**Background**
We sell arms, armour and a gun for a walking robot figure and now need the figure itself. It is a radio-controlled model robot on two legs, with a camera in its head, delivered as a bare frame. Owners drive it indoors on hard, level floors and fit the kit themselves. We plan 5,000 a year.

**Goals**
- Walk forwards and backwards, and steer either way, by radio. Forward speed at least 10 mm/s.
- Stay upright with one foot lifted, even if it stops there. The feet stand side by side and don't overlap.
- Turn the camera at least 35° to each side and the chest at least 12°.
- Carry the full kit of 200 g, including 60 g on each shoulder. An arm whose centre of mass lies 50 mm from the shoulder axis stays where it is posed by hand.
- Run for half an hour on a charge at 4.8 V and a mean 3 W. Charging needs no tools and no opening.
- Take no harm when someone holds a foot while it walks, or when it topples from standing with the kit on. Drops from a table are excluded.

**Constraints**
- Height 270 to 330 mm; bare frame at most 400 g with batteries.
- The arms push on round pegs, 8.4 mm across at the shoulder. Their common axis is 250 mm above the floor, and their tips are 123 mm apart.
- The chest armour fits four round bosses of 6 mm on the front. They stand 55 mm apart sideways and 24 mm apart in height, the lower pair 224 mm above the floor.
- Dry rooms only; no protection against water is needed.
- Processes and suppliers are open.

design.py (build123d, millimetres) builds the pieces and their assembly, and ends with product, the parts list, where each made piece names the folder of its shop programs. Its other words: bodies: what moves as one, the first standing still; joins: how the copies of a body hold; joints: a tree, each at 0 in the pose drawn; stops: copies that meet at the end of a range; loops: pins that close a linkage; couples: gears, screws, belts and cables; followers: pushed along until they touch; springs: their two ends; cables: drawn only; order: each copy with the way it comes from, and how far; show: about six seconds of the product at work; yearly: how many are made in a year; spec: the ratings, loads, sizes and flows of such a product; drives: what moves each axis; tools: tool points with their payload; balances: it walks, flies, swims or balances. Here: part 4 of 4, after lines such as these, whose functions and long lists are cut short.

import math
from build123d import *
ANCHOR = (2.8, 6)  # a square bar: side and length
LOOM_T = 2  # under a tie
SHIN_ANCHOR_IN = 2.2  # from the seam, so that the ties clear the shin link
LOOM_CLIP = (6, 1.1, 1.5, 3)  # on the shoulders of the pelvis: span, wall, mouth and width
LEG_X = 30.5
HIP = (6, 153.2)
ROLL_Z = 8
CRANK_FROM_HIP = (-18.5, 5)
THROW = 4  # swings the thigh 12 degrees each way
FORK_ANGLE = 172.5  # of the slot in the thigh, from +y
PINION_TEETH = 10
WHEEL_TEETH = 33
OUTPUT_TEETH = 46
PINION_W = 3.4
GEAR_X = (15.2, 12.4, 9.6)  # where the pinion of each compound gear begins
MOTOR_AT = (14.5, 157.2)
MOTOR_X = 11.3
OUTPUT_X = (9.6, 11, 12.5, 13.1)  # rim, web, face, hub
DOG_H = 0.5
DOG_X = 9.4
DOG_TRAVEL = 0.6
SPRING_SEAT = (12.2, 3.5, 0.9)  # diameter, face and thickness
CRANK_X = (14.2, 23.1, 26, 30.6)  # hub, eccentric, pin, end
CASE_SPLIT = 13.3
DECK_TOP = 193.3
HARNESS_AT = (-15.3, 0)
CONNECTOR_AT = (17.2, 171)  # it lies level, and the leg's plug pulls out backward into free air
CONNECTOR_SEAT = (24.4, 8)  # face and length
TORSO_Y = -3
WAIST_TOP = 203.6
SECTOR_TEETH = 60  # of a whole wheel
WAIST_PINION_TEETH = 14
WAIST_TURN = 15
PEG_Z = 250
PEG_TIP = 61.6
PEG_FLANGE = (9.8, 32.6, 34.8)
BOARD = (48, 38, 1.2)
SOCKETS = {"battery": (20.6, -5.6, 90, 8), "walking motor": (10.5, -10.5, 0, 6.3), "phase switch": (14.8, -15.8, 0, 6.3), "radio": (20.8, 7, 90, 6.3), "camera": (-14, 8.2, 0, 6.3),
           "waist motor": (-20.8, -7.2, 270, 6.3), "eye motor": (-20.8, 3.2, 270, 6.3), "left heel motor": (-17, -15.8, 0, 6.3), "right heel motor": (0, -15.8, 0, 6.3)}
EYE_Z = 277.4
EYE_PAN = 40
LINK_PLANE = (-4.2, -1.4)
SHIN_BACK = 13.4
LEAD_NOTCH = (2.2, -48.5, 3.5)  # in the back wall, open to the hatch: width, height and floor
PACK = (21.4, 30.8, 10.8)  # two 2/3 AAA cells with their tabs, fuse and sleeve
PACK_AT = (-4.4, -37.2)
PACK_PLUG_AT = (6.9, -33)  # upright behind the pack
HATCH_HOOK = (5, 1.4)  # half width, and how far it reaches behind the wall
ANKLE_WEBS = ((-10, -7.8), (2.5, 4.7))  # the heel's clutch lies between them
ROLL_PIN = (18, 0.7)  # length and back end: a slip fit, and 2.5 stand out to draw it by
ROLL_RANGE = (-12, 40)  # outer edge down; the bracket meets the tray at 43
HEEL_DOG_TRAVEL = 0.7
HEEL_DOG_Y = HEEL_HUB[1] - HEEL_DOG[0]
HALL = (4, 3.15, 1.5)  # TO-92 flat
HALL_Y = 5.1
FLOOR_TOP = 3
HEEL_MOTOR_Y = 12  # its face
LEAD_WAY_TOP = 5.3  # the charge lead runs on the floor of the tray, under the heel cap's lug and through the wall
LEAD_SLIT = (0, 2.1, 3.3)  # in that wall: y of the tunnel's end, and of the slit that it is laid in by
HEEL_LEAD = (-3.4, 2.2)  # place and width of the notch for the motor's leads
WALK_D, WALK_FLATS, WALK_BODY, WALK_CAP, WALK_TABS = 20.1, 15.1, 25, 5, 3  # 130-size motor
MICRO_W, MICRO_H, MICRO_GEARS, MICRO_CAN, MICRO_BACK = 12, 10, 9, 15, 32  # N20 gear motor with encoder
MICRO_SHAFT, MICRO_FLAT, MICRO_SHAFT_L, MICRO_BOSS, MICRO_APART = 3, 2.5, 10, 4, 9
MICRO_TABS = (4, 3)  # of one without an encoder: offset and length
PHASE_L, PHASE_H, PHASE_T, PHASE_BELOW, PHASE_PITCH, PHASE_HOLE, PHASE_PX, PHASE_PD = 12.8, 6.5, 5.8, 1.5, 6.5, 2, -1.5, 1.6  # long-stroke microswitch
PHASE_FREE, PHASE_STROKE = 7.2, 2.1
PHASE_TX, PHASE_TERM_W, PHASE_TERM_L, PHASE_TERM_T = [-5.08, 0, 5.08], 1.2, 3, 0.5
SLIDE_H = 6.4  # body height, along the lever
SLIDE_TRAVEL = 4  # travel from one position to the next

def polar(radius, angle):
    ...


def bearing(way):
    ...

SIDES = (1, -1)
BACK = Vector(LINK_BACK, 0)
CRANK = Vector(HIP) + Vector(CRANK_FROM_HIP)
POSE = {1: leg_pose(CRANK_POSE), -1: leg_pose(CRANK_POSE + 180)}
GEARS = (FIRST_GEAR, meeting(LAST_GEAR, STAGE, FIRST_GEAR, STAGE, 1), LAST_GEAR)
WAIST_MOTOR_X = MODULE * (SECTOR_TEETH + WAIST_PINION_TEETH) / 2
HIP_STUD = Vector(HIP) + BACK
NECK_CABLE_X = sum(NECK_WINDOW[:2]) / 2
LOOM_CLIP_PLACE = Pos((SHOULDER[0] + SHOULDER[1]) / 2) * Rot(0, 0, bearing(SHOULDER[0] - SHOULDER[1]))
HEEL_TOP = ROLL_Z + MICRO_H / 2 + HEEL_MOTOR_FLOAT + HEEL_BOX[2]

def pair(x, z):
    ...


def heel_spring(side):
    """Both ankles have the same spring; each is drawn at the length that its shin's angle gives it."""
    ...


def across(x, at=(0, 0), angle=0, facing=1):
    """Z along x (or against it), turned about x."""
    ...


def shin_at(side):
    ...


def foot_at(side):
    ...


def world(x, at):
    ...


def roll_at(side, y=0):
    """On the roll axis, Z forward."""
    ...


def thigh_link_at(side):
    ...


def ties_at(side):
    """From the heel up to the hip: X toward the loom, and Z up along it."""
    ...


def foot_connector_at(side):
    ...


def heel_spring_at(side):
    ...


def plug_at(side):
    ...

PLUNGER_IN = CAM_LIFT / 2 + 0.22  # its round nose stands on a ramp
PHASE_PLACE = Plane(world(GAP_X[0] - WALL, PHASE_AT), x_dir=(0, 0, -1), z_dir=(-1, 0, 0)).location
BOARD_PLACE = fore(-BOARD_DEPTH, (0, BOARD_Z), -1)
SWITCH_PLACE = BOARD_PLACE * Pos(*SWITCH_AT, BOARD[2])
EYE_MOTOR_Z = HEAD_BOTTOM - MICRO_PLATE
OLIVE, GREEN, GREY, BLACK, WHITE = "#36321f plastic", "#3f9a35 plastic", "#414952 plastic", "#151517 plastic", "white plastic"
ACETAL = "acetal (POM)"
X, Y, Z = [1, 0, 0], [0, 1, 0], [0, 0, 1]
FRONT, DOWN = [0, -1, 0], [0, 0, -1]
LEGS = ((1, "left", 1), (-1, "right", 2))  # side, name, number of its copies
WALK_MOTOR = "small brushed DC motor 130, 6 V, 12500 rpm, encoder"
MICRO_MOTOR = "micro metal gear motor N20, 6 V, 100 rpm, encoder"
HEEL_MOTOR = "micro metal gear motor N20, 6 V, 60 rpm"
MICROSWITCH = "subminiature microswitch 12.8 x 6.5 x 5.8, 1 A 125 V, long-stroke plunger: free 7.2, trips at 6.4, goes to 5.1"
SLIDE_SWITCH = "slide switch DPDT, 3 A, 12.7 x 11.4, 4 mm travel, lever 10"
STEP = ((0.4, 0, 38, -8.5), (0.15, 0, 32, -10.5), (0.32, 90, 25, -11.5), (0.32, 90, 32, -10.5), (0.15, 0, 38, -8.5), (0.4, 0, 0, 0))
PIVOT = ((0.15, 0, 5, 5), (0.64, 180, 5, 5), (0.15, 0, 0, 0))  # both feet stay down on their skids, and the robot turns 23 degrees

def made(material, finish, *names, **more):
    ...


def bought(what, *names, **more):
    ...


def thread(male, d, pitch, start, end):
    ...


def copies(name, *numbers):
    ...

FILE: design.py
def each(n, *names):
    return [f"{name}-{n}" for name in names]


def put(what, way=None, travel=30):
    what = [what] if isinstance(what, str) else list(what)
    return {"put": what, "from": way, "travel": travel} if way else {"put": what}


def aside(name, way, travel, *steps):
    """Built as a group, and then put in."""
    return [{"group": name, "steps": list(steps)}, put("@" + name, way, travel)]


def hinge(name, on, moves, at, axis=X, **more):
    return {"name": name, "type": "hinge", "on": on, "moves": moves, "at": list(at), "axis": axis, **more}


def both(n, *names):
    """The two copies that a leg has of each."""
    return [*each(2 * n - 1, *names), *each(2 * n, *names)]


def ties(n):
    """Those of a leg, from the heel up."""
    return copies("Cable tie", *range(5 * n - 4, 5 * n + 1))


def leg_bodies(side, leg, n):
    own, (heel_tie, *shin_ties, link_tie, _) = leg.capitalize(), ties(n)
    return {
        f"{leg} thigh": [*each(1, f"{own} inner thigh", f"{own} outer thigh"), *both(n, "Thigh screw"), f"Knee pin-{n}"],
        f"{leg} shin": [*each(1, f"{own} inner shin", f"{own} outer shin"), *each(n, "Upper shin screw", "Lower shin screw", "Battery pack", "Pack connector", "Cell lid", "Lid screw", "Knee barrel"),
                        *both(n, "Side cover", "Side rod"), f"Side rod-{4 + n}", f"Foot connector-{n}", *shin_ties],
        f"{leg} ankle": [*each(n, "Ankle bracket", "Ankle pin", "Heel pin", "Heel magnet", "Heel clutch spring"), *both(n, "Ankle cap"), f"{own} heel spring-1"],
        f"{leg} heel dog": [f"Heel dog-{n}"],
        f"{leg} heel hub": each(n, "Heel hub", "Heel motor shaft"),
        f"{leg} foot": [f"{own} foot-1", *both(n, "Sole pad", "Heel screw"), *each(n, "Roll pin", "Keeper screw", "Heel motor", "Heel cap", "Heel sensor", "Foot plug"), heel_tie],
        f"{leg} knee rod": each(n, "Knee rod", "Knee fork"),
        f"{leg} thigh link": [*each(n, "Thigh link", "Link screw"), link_tie],
        f"{leg} knee lever": [f"Knee lever-{n}"],
        f"{leg} shin link": [f"Shin link-{n}"],
    }


def leg_joints(side, leg, n):
    pose, x, link_x = POSE[side], side * LEG_X, side * (LEG_X + sum(LINK_PLANE) / 2)
    swing, bend = bearing(Vector(CRANK_FROM_HIP)) - FORK_ANGLE - pose["thigh"], pose["shin"] - pose["thigh"]
    return [
        hinge(f"{leg} hip", "pelvis", f"{leg} thigh", world(x, HIP), range=[round(swing - 12.1, 1), round(swing + 12.1, 1)]),
        hinge(f"{leg} knee", f"{leg} thigh", f"{leg} shin", world(x, pose["knee"]), range=[round(-bend, 1), round(25.4 - bend, 1)]),
        hinge(f"{leg} ankle", f"{leg} shin", f"{leg} ankle", world(x, pose["ankle"]), range=[round(pose["shin"] - 12, 1), round(pose["shin"] + 12, 1)]),
        hinge(f"{leg} ankle roll", f"{leg} ankle", f"{leg} foot", roll_at(side).position, [0, side, 0], range=list(ROLL_RANGE)),
        hinge(f"{leg} heel hub", f"{leg} foot", f"{leg} heel hub", roll_at(side, HEEL_MOTOR_Y).position, [0, -side, 0]),
        {"name": f"{leg} heel clutch", "type": "slide", "on": f"{leg} ankle", "moves": f"{leg} heel dog", "at": list(roll_at(side).position), "axis": Y, "range": [-HEEL_DOG_TRAVEL, 0]},
        hinge(f"{leg} crank pin", "crankshaft", f"{leg} knee rod", world(link_x, pose["pin"])),
        hinge(f"{leg} thigh link", "pelvis", f"{leg} thigh link", world(link_x, HIP_STUD)),
        hinge(f"{leg} knee lever", f"{leg} thigh", f"{leg} knee lever", world(x, pose["knee"])),
        hinge(f"{leg} shin link", f"{leg} ankle", f"{leg} shin link", world(x, pose["ankle"] + BACK)),
    ]


def leg_loops(side, leg, n):
    pose, x = POSE[side], side * LEG_X
    return [
        {"type": "slot", "between": [f"{leg} thigh", "crankshaft"], "at": world(side * (CRANK_X[1] + CRANK_X[2]) / 2, CRANK + polar(THROW, pose["crank"])), "axis": X, "along": world(0, polar(1, FORK_ANGLE + pose["thigh"]))},
        {"between": [f"{leg} knee rod", f"{leg} shin"], "at": world(x, pose["lug"]), "axis": X},
        {"between": [f"{leg} thigh link", f"{leg} shin link"], "at": world(side * (LEG_X - sum(LINK_PLANE) / 2), pose["knee"] + BACK), "axis": X},
        {"between": [f"{leg} knee lever", f"{leg} thigh link"], "at": world(x, pose["knee"] + BACK), "axis": X},
    ]


def leg_joins(side, leg, n):
    own = leg.capitalize()
    return [
        [f"Knee rod-{n}", f"Knee fork-{n}", "overmould"],
        [f"Side cover-{2 * n - 1}", f"Cell lid-{n}", "glue"], [f"Side rod-{2 * n - 1}", f"{own} outer shin-1", "glue"],
        *[[piece, f"{own} inner shin-1", "glue"] for piece in (*each(2 * n, "Side cover", "Side rod"), f"Side rod-{4 + n}", f"Knee barrel-{n}")],
        *[[piece, f"Ankle bracket-{n}", "press"] for piece in each(n, "Ankle pin", "Heel pin")], *[[piece, f"Ankle bracket-{n}", "glue"] for piece in (*both(n, "Ankle cap"), f"Heel magnet-{n}")],
        [f"Heel hub-{n}", f"Heel motor shaft-{n}", "press"], [f"Heel sensor-{n}", f"Heel cap-{n}", "glue"], *[[pad, f"{own} foot-1", "glue"] for pad in both(n, "Sole pad")],
        [f"Foot connector-{n}", f"{own} inner shin-1", "glue"],  # its socket half, with tape
        *[[tie, piece, "tie"] for tie, piece in zip(ties(n), (f"Heel cap-{n}", f"{own} inner shin-1", f"{own} inner shin-1", f"Thigh link-{n}", f"{own} hip plate-1"))],
    ]


def leg_springs(side, leg, n):
    ends = [list((heel_spring_at(side) * Pos(0, 0, z)).position) for z in (0, heel_spring(side)["fitted_length"])]
    return [{"copy": f"{leg.capitalize()} heel spring-1", "from": [f"{leg} ankle", ends[0]], "to": [f"{leg} shin", ends[1]]},
            {"copy": f"Heel clutch spring-{n}", "from": [f"{leg} ankle", list(roll_at(side, ANKLE_WEBS[0][1]).position)], "to": [f"{leg} heel dog", list(roll_at(side, HEEL_DOG_Y).position)]}]


def leg_stops(side, leg, n):
    return [{"joint": f"{leg} heel clutch", "at": at, "between": each(n, "Heel dog", piece)} for at, piece in ((0, "Heel hub"), (-HEEL_DOG_TRAVEL, "Ankle bracket"))]


def leg_steps(side, leg, n):
    """With the pelvis on its side the leg is laid up on it, one link at a time from the inside out."""
    own, out, inward = leg.capitalize(), [side, 0, 0], [-side, 0, 0]
    return [
        put(f"{own} inner thigh-1", out), put(f"Knee pin-{n}", out), put(f"{own} inner shin-1", out), put(f"Thigh link-{n}", out), put(f"Knee lever-{n}", out),
        put(f"Shin link-{n}", out), put(f"Link screw-{n}", out),
        *aside(f"{leg} knee rod", out, 20, put(f"Knee fork-{n}"), put(f"Knee rod-{n}", world(0, polar(1, POSE[side]["rod"] + 90)), 15)),  # in the rod's mould
        put(f"{own} outer shin-1", out), put(each(n, "Upper shin screw", "Lower shin screw"), out),
        put(f"{own} hip plate-1", out), put(each(n, "Hip plate screw", "Hip stud screw"), out),
        put(f"{own} outer thigh-1", out), put(both(n, "Thigh screw"), out),
        # The charge lead is laid in the tray before the ankle goes in. With its three screws out and the roll pin drawn, the ankle lifts out again.
        *aside(f"{leg} foot", DOWN, 30, put(f"{own} foot-1"), put(both(n, "Sole pad"), DOWN),
               *aside(f"{leg} ankle", Z, 35, put(f"Ankle bracket-{n}"), put(f"Heel magnet-{n}", Y), {"put": [f"Heel hub-{n}"], "path": [[0, -7, 0], [0, 0, -12]]},
                      {"group": f"{leg} heel dog", "steps": [put(f"Heel dog-{n}"), put(f"Heel clutch spring-{n}", FRONT)]},
                      {"put": [f"@{leg} heel dog"], "path": [[0, -DOG_H - 0.1, 0], [0, 0, -15]]},
                      *aside(f"{leg} heel motor", Y, 30, put(each(n, "Heel motor", "Heel motor shaft")), put(f"Heel cap-{n}", Z, 15), put(f"Heel sensor-{n}", Z))),
               {"put": [f"Roll pin-{n}"], "path": [[0, -ROLL_PIN[0], 0], [0, 0, 30]]}, put([*both(n, "Heel screw"), f"Keeper screw-{n}"], Z), put(f"{own} heel spring-1", Z)),
        put(each(n, "Ankle pin", "Heel pin"), out), put(each(2 * n - 1, "Ankle cap", "Side rod"), out),
        put([*each(2 * n, "Ankle cap", "Side rod"), f"Side rod-{4 + n}"], inward, 10), put([f"Side cover-{2 * n}", f"Knee barrel-{n}"], inward, 10),
    ]


def cell_steps(side, leg, n):
    out, up = [side, 0, 0], world(0, polar(HATCH_HOOK[1], POSE[side]["shin"] + 90))
    return [
        # The leads drop into the notch from the open hatch; no plug passes through anything.
        put(f"Pack connector-{n}", out), put(f"Battery pack-{n}", out), put(f"Foot connector-{n}", [-side, 0, 0]), {"put": ties(n), "in_place": "tied"},
        {"group": f"{leg} lid", "steps": [put(f"Cell lid-{n}"), put(f"Side cover-{2 * n - 1}", out)]},
        {"put": [f"@{leg} lid"], "path": [up, [side * 20, 0, 0]]}, put(f"Lid screw-{n}", out),
    ]


def lead(d, finish, *stops):
    """Through (body, point) stops; it leaves and arrives along its first and last leg."""
    points = [Vector(at) for _, at in stops]
    legs = [(b - a).normalized() for a, b in zip(points, points[1:])]
    ways = [legs[0], *[(a + b).normalized() for a, b in zip(legs, legs[1:])], legs[-1]]
    return {"d": d, "finish": finish, "through": [[body, list(at), list(way)] for (body, _), at, way in zip(stops, points, ways)]}


def on(body, *points, place=Pos()):
    return [(body, (place * Pos(*at)).position) for at in points]


def beside(stops, by):
    return [(body, at + Vector(by)) for body, at in stops]


def socket(name, pin, *way):
    """Over the board, and down into a plug; pin is measured along its row."""
    x, y, turn, high = SOCKETS[name]
    at = Vector(x, y) + polar(pin, turn)
    return on("chest", *[Vector(point) + polar(pin / 2, turn) for point in way], *[(at.X, at.Y, BOARD[2] + high + z) for z in (0.6, -2)], place=BOARD_PLACE)


def loom(side, leg):
    """The middle of a leg's loom from heel to shin, and from shin to hip. It is bowed behind each joint, so that at full stretch 5 of slack are left at the ankle, and 2 each at knee and hip."""
    bodies, inward = (f"{leg} foot", f"{leg} shin", f"{leg} shin", f"{leg} thigh link", "pelvis"), -side * (SHIN_ANCHOR_IN + ANCHOR[0] / 2)
    heel, low, high, link, hip = [on(body, *[((ANCHOR[0] + LOOM_T) / 2, 0, z) for z in (-2, 2)], place=at) for body, at in zip(bodies, ties_at(side))]
    ankle = [*on(f"{leg} foot", (inward / 4, 41.5, 27.5), (inward / 2, 47, 37), place=foot_at(side)), *on(f"{leg} shin", (34.5, -68, inward), (23, -64.5, inward), place=shin_at(side))]
    knee = [*on(f"{leg} shin", (22, -14, inward), place=shin_at(side)), *on(f"{leg} thigh link", (10.6, -48, inward), (11, -40.5, inward), (6.8, -33.5, inward), place=thigh_link_at(side))]
    thigh = on(f"{leg} thigh link", (7.8, -19.5, inward / 2), (14, -15, -side), (14.6, -9, 0), place=thigh_link_at(side))
    return heel + ankle + low, high + knee + link + thigh + hip


def in_clip(along, *xs):
    """Through the clips on the shoulders of the pelvis."""
    return [stop for x in xs for stop in on("pelvis", (along, LOOM_T / 2, 0), place=across(x) * LOOM_CLIP_PLACE)]


def heel_leads(side, leg, lower, upper):
    """Five ways: two to the motor and three to the sensor, plugged behind the shin."""
    foot, (x, _), over, end, clip = f"{leg} foot", HEEL_LEAD, (WIRE / 2, 0, 0), HEEL_MOTOR_Y + MICRO_GEARS + MICRO_CAN + 2, CASE_SPLIT + LOOM_CLIP[3]
    halves = [on(f"{leg} shin", *[(0, way * z, 2) for z in (4.5, 7.5)], place=foot_connector_at(side)) for way in (-1, 1)]
    back = [*on("pelvis", (side * 29.5, 35.4, 163)), *(on("pelvis", (25.5, 32, 174)) + in_clip(0, clip + 3, clip, CASE_SPLIT, -CASE_SPLIT, -clip) if side > 0 else on("pelvis", (-20, 34, 169), (-9, 31.5, 175)) + in_clip(2, -9.5, -CASE_SPLIT, -clip))]
    waist = beside([*on("pelvis", (-20.5, 20.5, 189), (-18, 15.5, 196)), *on("chest", (-17.6, 9, 205), (-17.6, 8, 211), (-17.2, 8, 214.4))], (0, -side, 0))
    way = [(12, -17.6, 9.4), (-8, -18, 10), (-14, -17, 10.6)] if side > 0 else [(13, -16, 11), (7, -16, 11), (3, -16, 10.6)]
    start = beside(lower[:1], over)
    return [
        *[lead(0.6, colour, *on(foot, (hand * MICRO_TABS[0], end, ROLL_Z + 0.5), (hand * 3.6, end, 11), (x + hand * 0.4, end, 12.6), (x + hand * 0.4, end, 14.8), place=foot_at(side)), *start) for hand, colour in COLOURS],
        *[lead(0.6, colour, *on(foot, (k * 1.27, HALL_Y + HALL[1] + 3, HEEL_TOP + 0.7), *[(k * 0.7, y, HEEL_TOP + 0.5) for y in (17, 33, 36)], place=foot_at(side)), *start) for k, colour in RIBBON],
        lead(HEEL_CABLE, BLACK_WIRE, *beside(lower, over), *halves[0][::-1]),
        lead(HEEL_CABLE, BLACK_WIRE, *halves[1], *beside(upper, over), *back, *waist, *socket(f"{leg} heel motor", 0, *way)),
    ]


def leg_cables(side, leg, n):
    shin, foot, (y, z), x, (lower, upper) = f"{leg} shin", f"{leg} foot", CONNECTOR_AT, side * (CONNECTOR_SEAT[0] + 1.9), loom(side, leg)
    (plug_y, plug_z), notch, bottom, inward = PACK_PLUG_AT, LEAD_NOTCH[1], PACK_AT[1] - PACK[1] / 2, -side * (SHIN_ANCHOR_IN + ANCHOR[0] / 2)
    cells = on(shin, (2, bottom + 1, 0), (2.2, bottom - 1, 0), (5, bottom - 3.4, 0), (8.2, bottom, 0), (plug_y + 1.8, plug_z - 9, 0), (plug_y + 1.8, plug_z - 5, 0), place=shin_at(side))
    # Both halves of the pack's plug have 25 of lead, and come out through the hatch.
    loop = on(shin, (9.2, plug_z + 5, 0), (9.2, plug_z + 8, 0), (9.2, plug_z + 10.6, side * 2.3), (9.2, plug_z + 7, side * 4.6), (9.2, plug_z - 11, side * 4.6), place=shin_at(side))
    way_out = on(shin, (11.4, notch, side * 4.6), (SHIN_BACK + 0.2, notch, side * 4.6), (15.3, notch, side * 1.5), place=shin_at(side))
    inside = lambda hand, up: [*beside(loop, (0, hand * WIRE / 2 - up * WIRE, 0)), *beside(way_out, (hand * WIRE / 2, 0, up * WIRE / 2))]
    tied = lambda hand, stops: beside(stops, (-HEEL_CABLE / 2, hand * WIRE / 2, 0))
    riser = on(shin, (16.4, notch + 1.5, inward / 2 - side), (19, notch + 5, inward), (19, plug_z, inward), place=shin_at(side))
    to_plug = on("pelvis", (side * 30.5, 37.5, 163), (side * 29.5, 35, 170), (x, y + 9, z), (x, y + 5, z))
    # The charge lead comes to the foot behind the heel, and runs forward on the floor of the tray, below all that the bracket sweeps.
    floor, slit = (FLOOR_TOP + LEAD_WAY_TOP) / 2, sum(LEAD_SLIT[:2]) / 2
    heel = on(foot, (-4.5, 36.6, 15.8), (-8.4, 37.6, 13), (-8.6, 37.4, 7), place=foot_at(side))
    tray = on(foot, (-8.3, 33, floor + 0.3), (-8.3, 28, floor), (-8.3, 19, floor), (-8.3, 11, floor), (-9, 4.5, floor), (-11.6, slit, floor), (-14.2, slit, floor), place=foot_at(side))
    tail = on(foot, *([(-15.6, -3, 5.6), (-17.6, -11, 6.6), (-21, -21, 6)] if side > 0 else [(-16, 0, 8), (-15.6, -2.5, 14.5)]), place=foot_at(side))
    return [
        *[lead(WIRE, colour, *beside(cells, (hand, 0, 0))) for hand, colour in COLOURS],
        *[lead(WIRE, BLACK_WIRE, *inside(hand, 1), *tied(hand, riser + upper), *beside(to_plug, (0, 0, hand * WIRE / 2))) for hand in SIDES],
        *[lead(WIRE, colour, *inside(hand, -1), *tied(hand, on(shin, (17.6, notch - 2, inward / 2 - side), place=shin_at(side)) + lower[::-1] + heel), *beside(tray, (0, 0, hand * WIRE / 2)),
               *beside(tail, (hand * WIRE / 2, 0, 0)), *on(foot, (hand * 1.25, 9, 2.3), (hand * 1.25, 6.6, 2.3), place=plug_at(side))) for hand, colour in COLOURS],
        *heel_leads(side, leg, lower, upper),
    ]


def trunk_cables():
    (y, z), x, (up_x, up_y) = CONNECTOR_AT, CONNECTOR_SEAT[0] + 1.9, HARNESS_AT
    rising, clip = lambda side: on("pelvis", *[(side * x, *at) for at in ((y - 5, z), (y - 8, z + 0.5), (y - 9.5, z + 6))]), CASE_SPLIT + LOOM_CLIP[3]
    packs = {1: rising(1) + on("pelvis", (25, 13, 185.5), (22, 19.5, 185.5)) + in_clip(-2, clip + 1, CASE_SPLIT, -CASE_SPLIT, -clip - 1), -1: rising(-1) + on("pelvis", (-x, 13, 185))}
    loop = [*on("pelvis", (-24, 16, 192), (-24, 11, 199)), *on("chest", (-22.5, 7.5, 205.5), (-19.6, 7.5, 212))]
    rise = [*on("pelvis", (up_x, up_y, 180), (up_x, up_y, DECK_TOP + 1), (-19, 2, 200)), *on("chest", (-21, 7.5, 206), (-21.2, 7.8, 212))]
    tabs = [on("pelvis", (MOTOR_X - WALK_BODY - 2.5, MOTOR_AT[0] + off, MOTOR_AT[1] + 0.5), (MOTOR_X - WALK_BODY - 2.5, MOTOR_AT[0] + off, MOTOR_AT[1] + 8), (up_x, 4, 174)) for off in (WALK_D / 3, -WALK_D / 3, -4.4)]
    to_board = ((20.6, -18.6, 9.8), (16.5, -13.5, 11.4), (13, -11, 10.6))
    pins = [on("pelvis", (pin, -3.6, PHASE_T / 2), (pin, -3.6, 7), (pin - 3.5, -3.3 + 0.2 * pin, 10), place=PHASE_PLACE) for pin in PHASE_TX[:2]]
    return [
        *[lead(WIRE, RED_WIRE if hand == side == 1 else BLACK_WIRE, *beside(packs[side], (0, hand * WIRE / 2, 0)), *beside(loop, (side * WIRE / 2, hand * WIRE / 2, 0)),
               *socket("battery", 2 * side + hand, (17.5, -18.4, 8.6), (17, -12, 11.4), (18.4, -6.5, 12))) for side in SIDES for hand in SIDES],
        *[lead(WIRE, BLACK_WIRE, *tab, *beside(rise, (hand * 1.05, 0.2, 0)), *socket("walking motor", 2.5 * hand, *to_board)) for hand, tab in zip(SIDES, tabs)],
        lead(1.3, GREY_WIRE, *tabs[2], *beside(rise, (0, 0.8, 0)), *socket("walking motor", 0, *to_board)),
        *[lead(0.7, BLACK_WIRE, *pin, *beside(rise, (hand * WIRE / 2, -0.7, 0)), *socket("phase switch", hand / 2, (19, -19.6, 7), (16.5, -17.4, 10.2))) for hand, pin in zip(SIDES, pins)],
        *[lead(0.8, colour, *beside(on("chest", (22.9, 1, 230.6), (23.2, 1, 233), (26, 3.5, 234)), (0, k * 0.6, -k * 0.6)), *socket("waist motor", 2 * k, (-26.5, -2.5, 4), (-24, -6, 10.4))) for k, colour in RIBBON],
        *[lead(0.8, colour, *beside(on("chest", (6, 0, 231.2), (9, 0.5, 232), (12, 1, 237.5), (23, 1.5, 240)), (0, 0, k)), *socket("eye motor", 2 * k, (-26.5, 5, 2), (-24, 4, 10.4))) for k, colour in RIBBON],
        *[lead(0.8, colour, *beside(on("chest", (-22, -9.8, 240), (-22.5, -7, 240.5), (-25.8, -1, 241.5)), (0, 0, k)), *socket("radio", 2 * k, (26.5, 7, 4), (24, 7, 10.4))) for k, colour in RIBBON],
        lead(1, GREY_WIRE, *on("eye", (0, 0.5, EYE_Z + 2), (0, 3.5, EYE_Z + 2)),
             *on("chest", (4, 8.5, EYE_Z), (7.5, 6.5, 270), (NECK_CABLE_X, 0, 265), (NECK_CABLE_X, TORSO_Y, 260.5), (NECK_CABLE_X, TORSO_Y, 256), (12, -1, 248), (23, 1.5, 245)),
             *socket("camera", 0, (-26.5, 10, 2), (-24, 9.6, 8.5), (-17, 8.6, 10.8))),
    ]


def walk(*half_turns):
    """The left foot swings first."""
    crank, moves = 0, []
    for k, keys in enumerate(half_turns):
        swinging, standing = (f"{LEGS[(k + other) % 2][1]} ankle roll" for other in (0, 1))
        for seconds, turn, push, lean in keys:
            crank += turn
            moves.append({"move": {"crank": crank, swinging: push, standing: lean}, "seconds": seconds, "steady": True})
    return moves


WIRE, RED_WIRE, BLACK_WIRE, GREY_WIRE = 0.9, "#a3161a plastic", "black rubber", "grey plastic"
HEEL_CABLE, COLOURS = 1.9, ((1, RED_WIRE), (-1, BLACK_WIRE))
RIBBON = ((-1, RED_WIRE), (0, GREY_WIRE), (1, BLACK_WIRE))  # two supply leads, and the signals between them
MICRO_THREADS = [thread(False, 1.6, 0.35, [x, 0, 0], [x, 0, -1.5]) for x, _ in pair(MICRO_APART / 2, 0)]
RIGHT = [-1, 0, 0]

product = {
    "name": "Radio-controlled walking model robot, bare frame",
    "yearly": 5000,
    "pieces": {
        **made("ABS", OLIVE, "Gear case", "Gear cover", "Switch case", "Switch cover", "Left hip plate", "Right hip plate", "Waist deck", "Front plate", "Waist bracket",
               "Front shell", "Rear shell", "Shoulder peg", "Neck", "Left inner thigh", "Right inner thigh", "Left outer thigh", "Right outer thigh",
               "Left inner shin", "Right inner shin", "Left outer shin", "Right outer shin", "Cell lid", "Side cover", "Knee barrel", "Left foot", "Right foot", "Heel cap"),
        **made("ABS", GREEN, "Lower head", "Helmet", "Muzzle"),
        **made("ABS", GREY, "Chest plate"),
        **made("ABS", BLACK, "Snout insert", "Ankle cap", "Eye carrier"),
        **made("PC", "#1d1519 tinted plastic", "Visor"),
        **made(ACETAL, WHITE, "Compound gear", "Clutch hub", "Clutch dog", "Phase cam", "Waist pinion"),
        **made(ACETAL, BLACK, "Heel hub"),
        **made("PA6", WHITE, "Output gear"), **made("PA6", BLACK, "Heel dog"),
        **made(ACETAL, BLACK, "Left crank", "Right crank", "Thigh link", "Knee lever", "Shin link"),
        **made("PA6-GF30", "#4a402e plastic", "Knee rod"),
        **made("PA6-GF30", OLIVE, "Ankle bracket"),
        **made("zinc", "brass", "Knee fork", "Side rod"),
        **made("brass C360", "brass", "Crank bush"),
        **made("free-cutting steel 11SMnPb30", "steel", "Crankshaft"),
        **made("stainless steel 304", "stainless steel", "Clutch spring", "Heel clutch spring", "Left heel spring", "Right heel spring"),
        **made("rubber", "black rubber", "Sole pad"),
        **made("FR4", "green", "Main board"),
        **bought("TAPPING 2x6", "Case screw", "Tie screw", "Hip plate screw", "Chest screw", "Board screw", "Radio screw", "Lid screw", "Heel screw", "Keeper screw", finish="blackened steel"),
        **bought("TAPPING 2x6", "Deck screw", finish="zinc steel"), **bought("TAPPING 2x8", "Front plate screw", finish="zinc steel"),
        **bought("TAPPING 2x8", "Hip stud screw", "Lower shin screw", "Waist screw", "Neck screw", finish="blackened steel"),
        **bought("TAPPING 2x12", "Thigh screw", "Upper shin screw", finish="blackened steel"),
        **bought("flange-head tapping screw 2 x 6", "Link screw", material="steel", finish="blackened steel", threads=[thread(True, 2, -0.9, [0, 0, 0], [0, 0, -6])]),
        **bought("flange-head tapping screw 2.6 x 8", "Waist pivot screw", material="steel", finish="zinc steel", threads=[thread(True, 2.6, -1.1, [0, 0, 0], [0, 0, -8])]),
        **bought("ISO7045 M1.6x3", "Motor screw"), **bought("TAPPING 1.6x10", "Switch screw"),
        **bought("ISO2338 2x10", "Gear shaft"), **bought("ISO2338 3x18", "Knee pin"), **bought("ISO2338 3x20", "Hip pin"),
        **bought("knurled pin 3 x 22, straight knurl at one end", "Ankle pin", material="steel", finish="zinc steel"),
        **bought("knurled pin 3 x 18, straight knurl at one end", "Heel pin", material="steel", finish="zinc steel"),
        **bought("ISO2338 3x18", "Roll pin", finish="blackened steel"),

        **bought("motor pinion, module 0.5, 10 teeth, shift 0.25, press fit for a 2 mm shaft", "Motor pinion", material=ACETAL, finish=WHITE),
        **bought("DIN6799 3.2", "E-clip"), **bought("ORING 5.6x2", "Friction ring"),
        **bought(WALK_MOTOR, "Walking motor", material="steel", finish="zinc steel", grams=17.6),
        **bought(WALK_MOTOR, "Walking motor shaft", material="steel", finish="steel", grams=0.27),
        **bought(MICRO_MOTOR, "Waist motor", "Eye motor", material="steel", finish="zinc steel", grams=10.5, threads=MICRO_THREADS),
        **bought(MICRO_MOTOR, "Waist motor shaft", "Eye motor shaft", material="steel", finish="steel", grams=1.5),
        **bought(HEEL_MOTOR, "Heel motor", material="steel", finish="zinc steel", grams=8.5),
        **bought(HEEL_MOTOR, "Heel motor shaft", material="steel", finish="steel", grams=1.5),
        **bought("ring magnet 10 x 7 x 2, NdFeB, magnetised across its diameter, north marked", "Heel magnet", material="steel", finish="nickel", grams=0.6),
        **bought("linear Hall sensor DRV5055A3, TO-92, 3.3 V", "Heel sensor", material="pbt", finish="black plastic", grams=0.1),
        **bought(MICROSWITCH, "Phase switch", material="pbt", finish="black plastic", grams=0.45),
        **bought(MICROSWITCH, "Phase terminals", material="brass", finish="tin", grams=0.05),
        **bought(MICROSWITCH, "Phase plunger", material="pbt", finish="red plastic", grams=0.01),
        **bought(SLIDE_SWITCH, "Power switch", material="steel", finish="zinc steel", grams=2.2),
        **bought(SLIDE_SWITCH, "Power lever", material="pom", finish="black plastic", grams=0.3),
        **bought("2.4 GHz radio receiver and video transmitter module, 3.3 V 0.5 W", "Radio module", material="FR4", finish="zinc steel", grams=3),
        **bought("miniature colour camera 12 x 12, 3.3 V 0.2 W", "Camera", material="ABS", finish="black plastic", grams=3),
        **bought("NiMH battery pack 2.4 V 400 mAh, two 2/3 AAA cells, with a 1.5 A resettable fuse and leads", "Battery pack", material="steel", finish="#1f6f3f plastic", grams=16),
        **bought("keyed wire-to-wire connector pair, 2 way, 2 mm pitch, 2 A", "Leg connector", "Pack connector", material="PA6", finish="#0f4a4c plastic", grams=0.4),
        **bought("keyed wire-to-wire connector pair, 5 way, 1.25 mm pitch, 1 A", "Foot connector", material="PA6", finish=BLACK, grams=0.3),
        **bought("cable tie 1.8 x 71", "Cable tie", material="PA6", finish=BLACK, grams=0.05),
        **bought("latching charge plug, 2 way, 2.5 mm pitch, 3 A", "Foot plug", material="PA6", finish=BLACK, grams=0.4),
    },
    "bodies": {
        "pelvis": ["Gear case-1"],
        "crankshaft": [*each(1, "Crankshaft", "Clutch spring", "Clutch hub", "Phase cam", "Left crank", "Right crank"), *copies("E-clip", 1, 2, 3)],
        "clutch dog": ["Clutch dog-1"],
        "output gear": ["Output gear-1"],
        **{f"gear {n}": [f"Compound gear-{n}"] for n in (1, 2, 3)},
        "walking rotor": each(1, "Walking motor shaft", "Motor pinion"),
        "plunger": ["Phase plunger-1"],
        "chest": [*each(1, "Waist bracket", "Waist motor", "Front shell", "Rear shell", "Chest plate", "Main board", "Power switch", "Radio module", "Neck", "Eye motor", "Lower head", "Visor", "Helmet", "Muzzle", "Snout insert"),
                  *[copy for name in ("Motor screw", "Waist screw", "Chest screw", "Board screw") for copy in copies(name, 1, 2, 3, 4)],
                  *[copy for name in ("Radio screw", "Neck screw", "Friction ring") for copy in copies(name, 1, 2)]],
        "waist pinion": each(1, "Waist motor shaft", "Waist pinion"),
        "eye": each(1, "Eye motor shaft", "Eye carrier", "Camera"),
        "power lever": ["Power lever-1"],
        **{f"{leg} peg": [f"Shoulder peg-{n}"] for _, leg, n in LEGS},
        **leg_bodies(*LEGS[0]), **leg_bodies(*LEGS[1]),
    },
    "joins": [
        ["Crank bush-1", "Gear case-1", "press"], ["Crank bush-2", "Switch case-1", "press"], ["Motor pinion-1", "Walking motor shaft-1", "press"],
        # Only the socket half is bonded, between its cheeks; the leg's plug pulls out of it
        ["Leg connector-1", "Gear cover-1", "glue"], ["Leg connector-2", "Switch cover-1", "glue"],
        # These four are driven by a flat and shut in along the shaft; their press only takes up the play.
        ["Left crank-1", "Crankshaft-1", "press"], ["Right crank-1", "Crankshaft-1", "press"],
        ["Waist pinion-1", "Waist motor shaft-1", "press"], ["Eye carrier-1", "Eye motor shaft-1", "press"],
        ["Camera-1", "Eye carrier-1", "glue"], ["Power switch-1", "Main board-1", "solder"], ["Chest plate-1", "Front shell-1", "glue"],
        ["Muzzle-1", "Lower head-1", "glue"], ["Snout insert-1", "Muzzle-1", "glue"],
        *leg_joins(*LEGS[0]), *leg_joins(*LEGS[1]), ["Foot plug-2", "Right foot-1", "rests"],
    ],
    "joints": [
        hinge("crank", "pelvis", "crankshaft", world(0, CRANK)),
        *[hinge(f"gear {n}", "pelvis", f"gear {n}", world(x + PINION_W, at)) for n, x, at in zip((1, 2, 3), GEAR_X, GEARS)],
        {"name": "clutch", "type": "slide", "on": "crankshaft", "moves": "clutch dog", "at": world(DOG_X + 0.5, CRANK), "axis": X, "range": [-DOG_TRAVEL, 0]},
        # It runs loose on the crankshaft, which turns in the pelvis on the same axis
        hinge("output gear", "pelvis", "output gear", world(OUTPUT_X[2], CRANK)),
        hinge("walking rotor", "pelvis", "walking rotor", world(MOTOR_X, MOTOR_AT)),
        {"name": "phase switch", "type": "slide", "on": "pelvis", "moves": "plunger", "at": list((PHASE_PLACE * Pos(PHASE_PX, PHASE_FREE - 1, PHASE_T / 2)).position), "axis": Y, "range": [-PLUNGER_IN, PHASE_STROKE - PLUNGER_IN]},
        hinge("waist", "pelvis", "chest", (0, TORSO_Y, WAIST_TOP - 4), Z, range=[-WAIST_TURN, WAIST_TURN]),
        hinge("waist pinion", "chest", "waist pinion", (WAIST_MOTOR_X, TORSO_Y, WAIST_TOP), Z),
        hinge("eye", "chest", "eye", (0, TORSO_Y, EYE_MOTOR_Z), Z, range=[-EYE_PAN, EYE_PAN]),
        {"name": "power", "type": "slide", "on": "chest", "moves": "power lever", "at": list((SWITCH_PLACE * Pos(-SLIDE_TRAVEL / 2, 0, SLIDE_H - 0.5)).position), "axis": X, "range": [-SLIDE_TRAVEL, 0]},
        *[hinge(f"{leg} shoulder", "chest", f"{leg} peg", (side * PEG_FLANGE[2], TORSO_Y, PEG_Z), holds_by=each(n, "Friction ring", "Shoulder peg")) for side, leg, n in LEGS],
        *leg_joints(*LEGS[0]), *leg_joints(*LEGS[1]),
    ],
    "loops": [*leg_loops(*LEGS[0]), *leg_loops(*LEGS[1])],
    "couples": [
        # The dog's cones in the gear's holes, as long as the clutch holds
        {"follows": "output gear", "drive": "crank", "ratio": 1, "between": each(1, "Output gear", "Clutch dog")},
        {"follows": "gear 3", "drive": "output gear", "ratio": -OUTPUT_TEETH / PINION_TEETH, "between": ["Compound gear-3", "Output gear-1"]},
        *[{"follows": f"gear {n}", "drive": f"gear {n + 1}", "ratio": -WHEEL_TEETH / PINION_TEETH, "between": copies("Compound gear", n, n + 1)} for n in (2, 1)],
        {"follows": "walking rotor", "drive": "gear 1", "ratio": -WHEEL_TEETH / PINION_TEETH, "between": ["Motor pinion-1", "Compound gear-1"]},
        {"follows": "waist pinion", "drive": "waist", "ratio": SECTOR_TEETH / WAIST_PINION_TEETH, "between": ["Waist pinion-1", "Waist deck-1"]},
        # The hub's teeth in the dog's grooves, as long as the clutch holds
        *[{"follows": f"{leg} heel hub", "drive": f"{leg} ankle roll", "ratio": 1, "between": each(n, "Heel hub", "Heel dog")} for _, leg, n in LEGS],
    ],
    "springs": [{"copy": "Clutch spring-1", "from": ["crankshaft", world(SPRING_SEAT[1], CRANK)], "to": ["clutch dog", world(DOG_X, CRANK)]}, *leg_springs(*LEGS[0]), *leg_springs(*LEGS[1])],
    "stops": [{"joint": "clutch", "at": 0, "between": each(1, "Clutch dog", "Output gear")}, {"joint": "clutch", "at": -DOG_TRAVEL, "between": each(1, "Clutch dog", "Clutch hub")},
              *leg_stops(*LEGS[0]), *leg_stops(*LEGS[1])],
    "followers": [{"joint": "phase switch", "between": ["Phase plunger-1", "Phase cam-1"], "toward": -1}],
    # At 4.8 V. Walking: 0.7 mN m x 165 x 0.9^4, and the clutch slips at the peak; the armoured robot asks 0.06 N m at most.
    # The motor's encoder tells the crank's angle, so the controller slows it in time and brakes it with both feet down; the phase switch is its index, also after a slip.
    # Waist: 0.03 N m, 0.096 stalled, x 4.3 x 0.9. Waist and eye find their middles from their stops, at a third of their current.
    # Heels: standing on one foot asks 0.025 N m, and pushing off 0.06 for a moment, 0.09 with the armour on; the clutch slips at the peak.
    # Their Hall sensors read the bracket itself, so they need no homing, at power-on or after a slip.
    # Two readings of each are stored once: the zero with the robot on a flat plate, and the span with the lifted foot rolled to its stop at a third of the current.
    # It steers on its skids: a half turn of the crank with both feet down twists it toward the foot that moves back.
    "drives": [
        {"joint": "crank", "by": each(1, "Walking motor", "Walking motor shaft"), "rated": 0.075, "peak": 0.15, "speed": 288},
        {"joint": "waist", "by": each(1, "Waist motor", "Waist motor shaft"), "rated": 0.115, "peak": 0.37, "speed": 75},
        {"joint": "eye", "by": each(1, "Eye motor", "Eye motor shaft"), "rated": 0.03, "peak": 0.095, "speed": 330},
        *[{"joint": f"{leg} ankle roll", "by": each(n, "Heel motor", "Heel motor shaft"), "rated": 0.045, "peak": 0.11, "speed": 200} for _, leg, n in LEGS],
    ],
    "tools": [{"on": f"Shoulder peg-{n}", "at": [side * (PEG_TIP - 12), TORSO_Y, PEG_Z], "payload_kg": 0.06} for side, _, n in LEGS],
    "balances": True,  # it walks: it leans over one foot and lifts the other. The gait is statically stable, and nothing senses tilt.
    # 4.8 V, 1.5 A at most: the two packs (AWG 26, one four-way plug), a 1.5 A resettable fuse and a MOSFET against reversal.
    #   One pole of the power switch joins the packs in series, the other feeds the board.
    #   Walking motor, 0.45 A when the clutch slips and 0.8 A stalled: an interlocked bridge of 4 A MOSFETs that brakes with both inputs high, and a six-way lead with the encoder's four wires through the deck.
    #   Waist and eye motors, 0.32 A stalled: a DRV8837 and a six-way lead each.
    #   Heel motors, 0.32 A stalled: a DRV8837 each, and a five-way cable with the Hall sensor's three wires, which has a connector behind the shin.
    # 3.3 V, 0.3 A from the regulator: the controller and, through a MOSFET, three encoders, two Hall sensors (to analogue inputs), radio (five-way ribbon) and camera (three-way, through the neck).
    #   Phase switch: two leads to an input with a pull-up.
    # The controller reads each pack, and below 2 V in either it stops the motors, opens that MOSFET and sleeps.
    # Each pack is charged by itself, behind its own fuse, through the plug in its foot; switched off, the two are apart. The power switch stops everything.
    "cables": [*leg_cables(*LEGS[0]), *leg_cables(*LEGS[1]), *trunk_cables()],
    "spec": {"size": [2 * PEG_TIP, None, 298], "grams": 310, "volts": 4.8, "watts": 3, "run_hours": 0.5},
    "order": [
        put("Gear case-1"), put("Crank bush-1", RIGHT), put(each(1, "Walking motor", "Walking motor shaft"), RIGHT, 40), put("Motor pinion-1", X),
        *aside("crankshaft", X, 50, put("Crankshaft-1"), put("E-clip-1", DOWN, 10), put("Clutch hub-1", X), put("Clutch spring-1", X), put("Clutch dog-1", X), put("Output gear-1", X), put("E-clip-2", DOWN, 10)),
        put(copies("Gear shaft", 1, 2, 3), X), *[put(gear, X) for gear in copies("Compound gear", 3, 2, 1)],
        put("Gear cover-1", X), put(copies("Case screw", 1, 2, 3), X),
        *aside("switch case", RIGHT, 40, put("Switch case-1"), put("Crank bush-2", X), put(each(1, "Phase switch", "Phase terminals", "Phase plunger"), RIGHT), put(copies("Switch screw", 1, 2), RIGHT)),
        put("Tie screw-1", RIGHT), {"put": ["E-clip-3"], "path": [[0, 0, -6], [-25, 0, 0]]}, put("Phase cam-1", RIGHT),
        put("Switch cover-1", RIGHT), put(copies("Case screw", 4, 5, 6), RIGHT),
        put(["Left crank-1", "Hip pin-1", "Leg connector-1"], X), put(["Right crank-1", "Hip pin-2", "Leg connector-2"], RIGHT),
        put("Waist deck-1", Z), put(copies("Deck screw", 1, 2, 3, 4), Z), put("Front plate-1", FRONT), put("Front plate screw-1", FRONT),
        *leg_steps(*LEGS[0]), *leg_steps(*LEGS[1]),
        *aside("waist", Z, 30, put("Waist bracket-1"), put(each(1, "Waist motor", "Waist motor shaft"), Z), put(copies("Motor screw", 1, 2), DOWN), put("Waist pinion-1", DOWN)),
        put("Waist pivot screw-1", Z),
        *aside("breast", FRONT, 40, put("Front shell-1"), put("Radio module-1", Y), put(copies("Radio screw", 1, 2), Y), put("Chest plate-1", FRONT)),
        put(copies("Waist screw", 1, 2), FRONT),
        {"group": "head", "steps": [
            put("Neck-1"), put(each(1, "Eye motor", "Eye motor shaft"), DOWN), put(copies("Motor screw", 3, 4), Z), put("Lower head-1", Z),
            *aside("eye", Z, 30, put("Eye carrier-1"), put("Camera-1", Z)),
            put("Visor-1", Z), put("Helmet-1", Z, 50), put(copies("Neck screw", 1, 2), DOWN, 40),
            *aside("muzzle", FRONT, 20, put("Muzzle-1"), put("Snout insert-1", FRONT))]},
        {"put": ["@head"], "path": [[0, 2, 0], [0, 0, 45]]},
        *[step for side, leg, n in LEGS for step in aside(f"{leg} peg", Y, 20, put(f"Shoulder peg-{n}"), put(f"Friction ring-{n}", [-side, 0, 0]))],
        # All nine plugs go in from behind while the back is off; no lead ends on the rear shell.
        *aside("board", Y, 40, put("Main board-1"), put(each(1, "Power switch", "Power lever"), Y)), put(copies("Board screw", 1, 2, 3, 4), Y), put("Rear shell-1", Y, 40),
        put(copies("Chest screw", 1, 2, 3, 4), FRONT), put(copies("Waist screw", 3, 4), Y),
        *cell_steps(*LEGS[0]), *cell_steps(*LEGS[1]),
        put(copies("Foot plug", 1, 2), Z, 8),
    ],
    "show": [
        {"move": {"eye": EYE_PAN, "waist": WAIST_TURN}, "seconds": 0.5},
        {"move": {"eye": -EYE_PAN, "waist": -WAIST_TURN}, "seconds": 0.8},
        {"move": {"eye": 0, "waist": 0, "left shoulder": 90, "right shoulder": -90}, "seconds": 0.5},
        *walk(STEP, STEP, PIVOT),
    ],
}
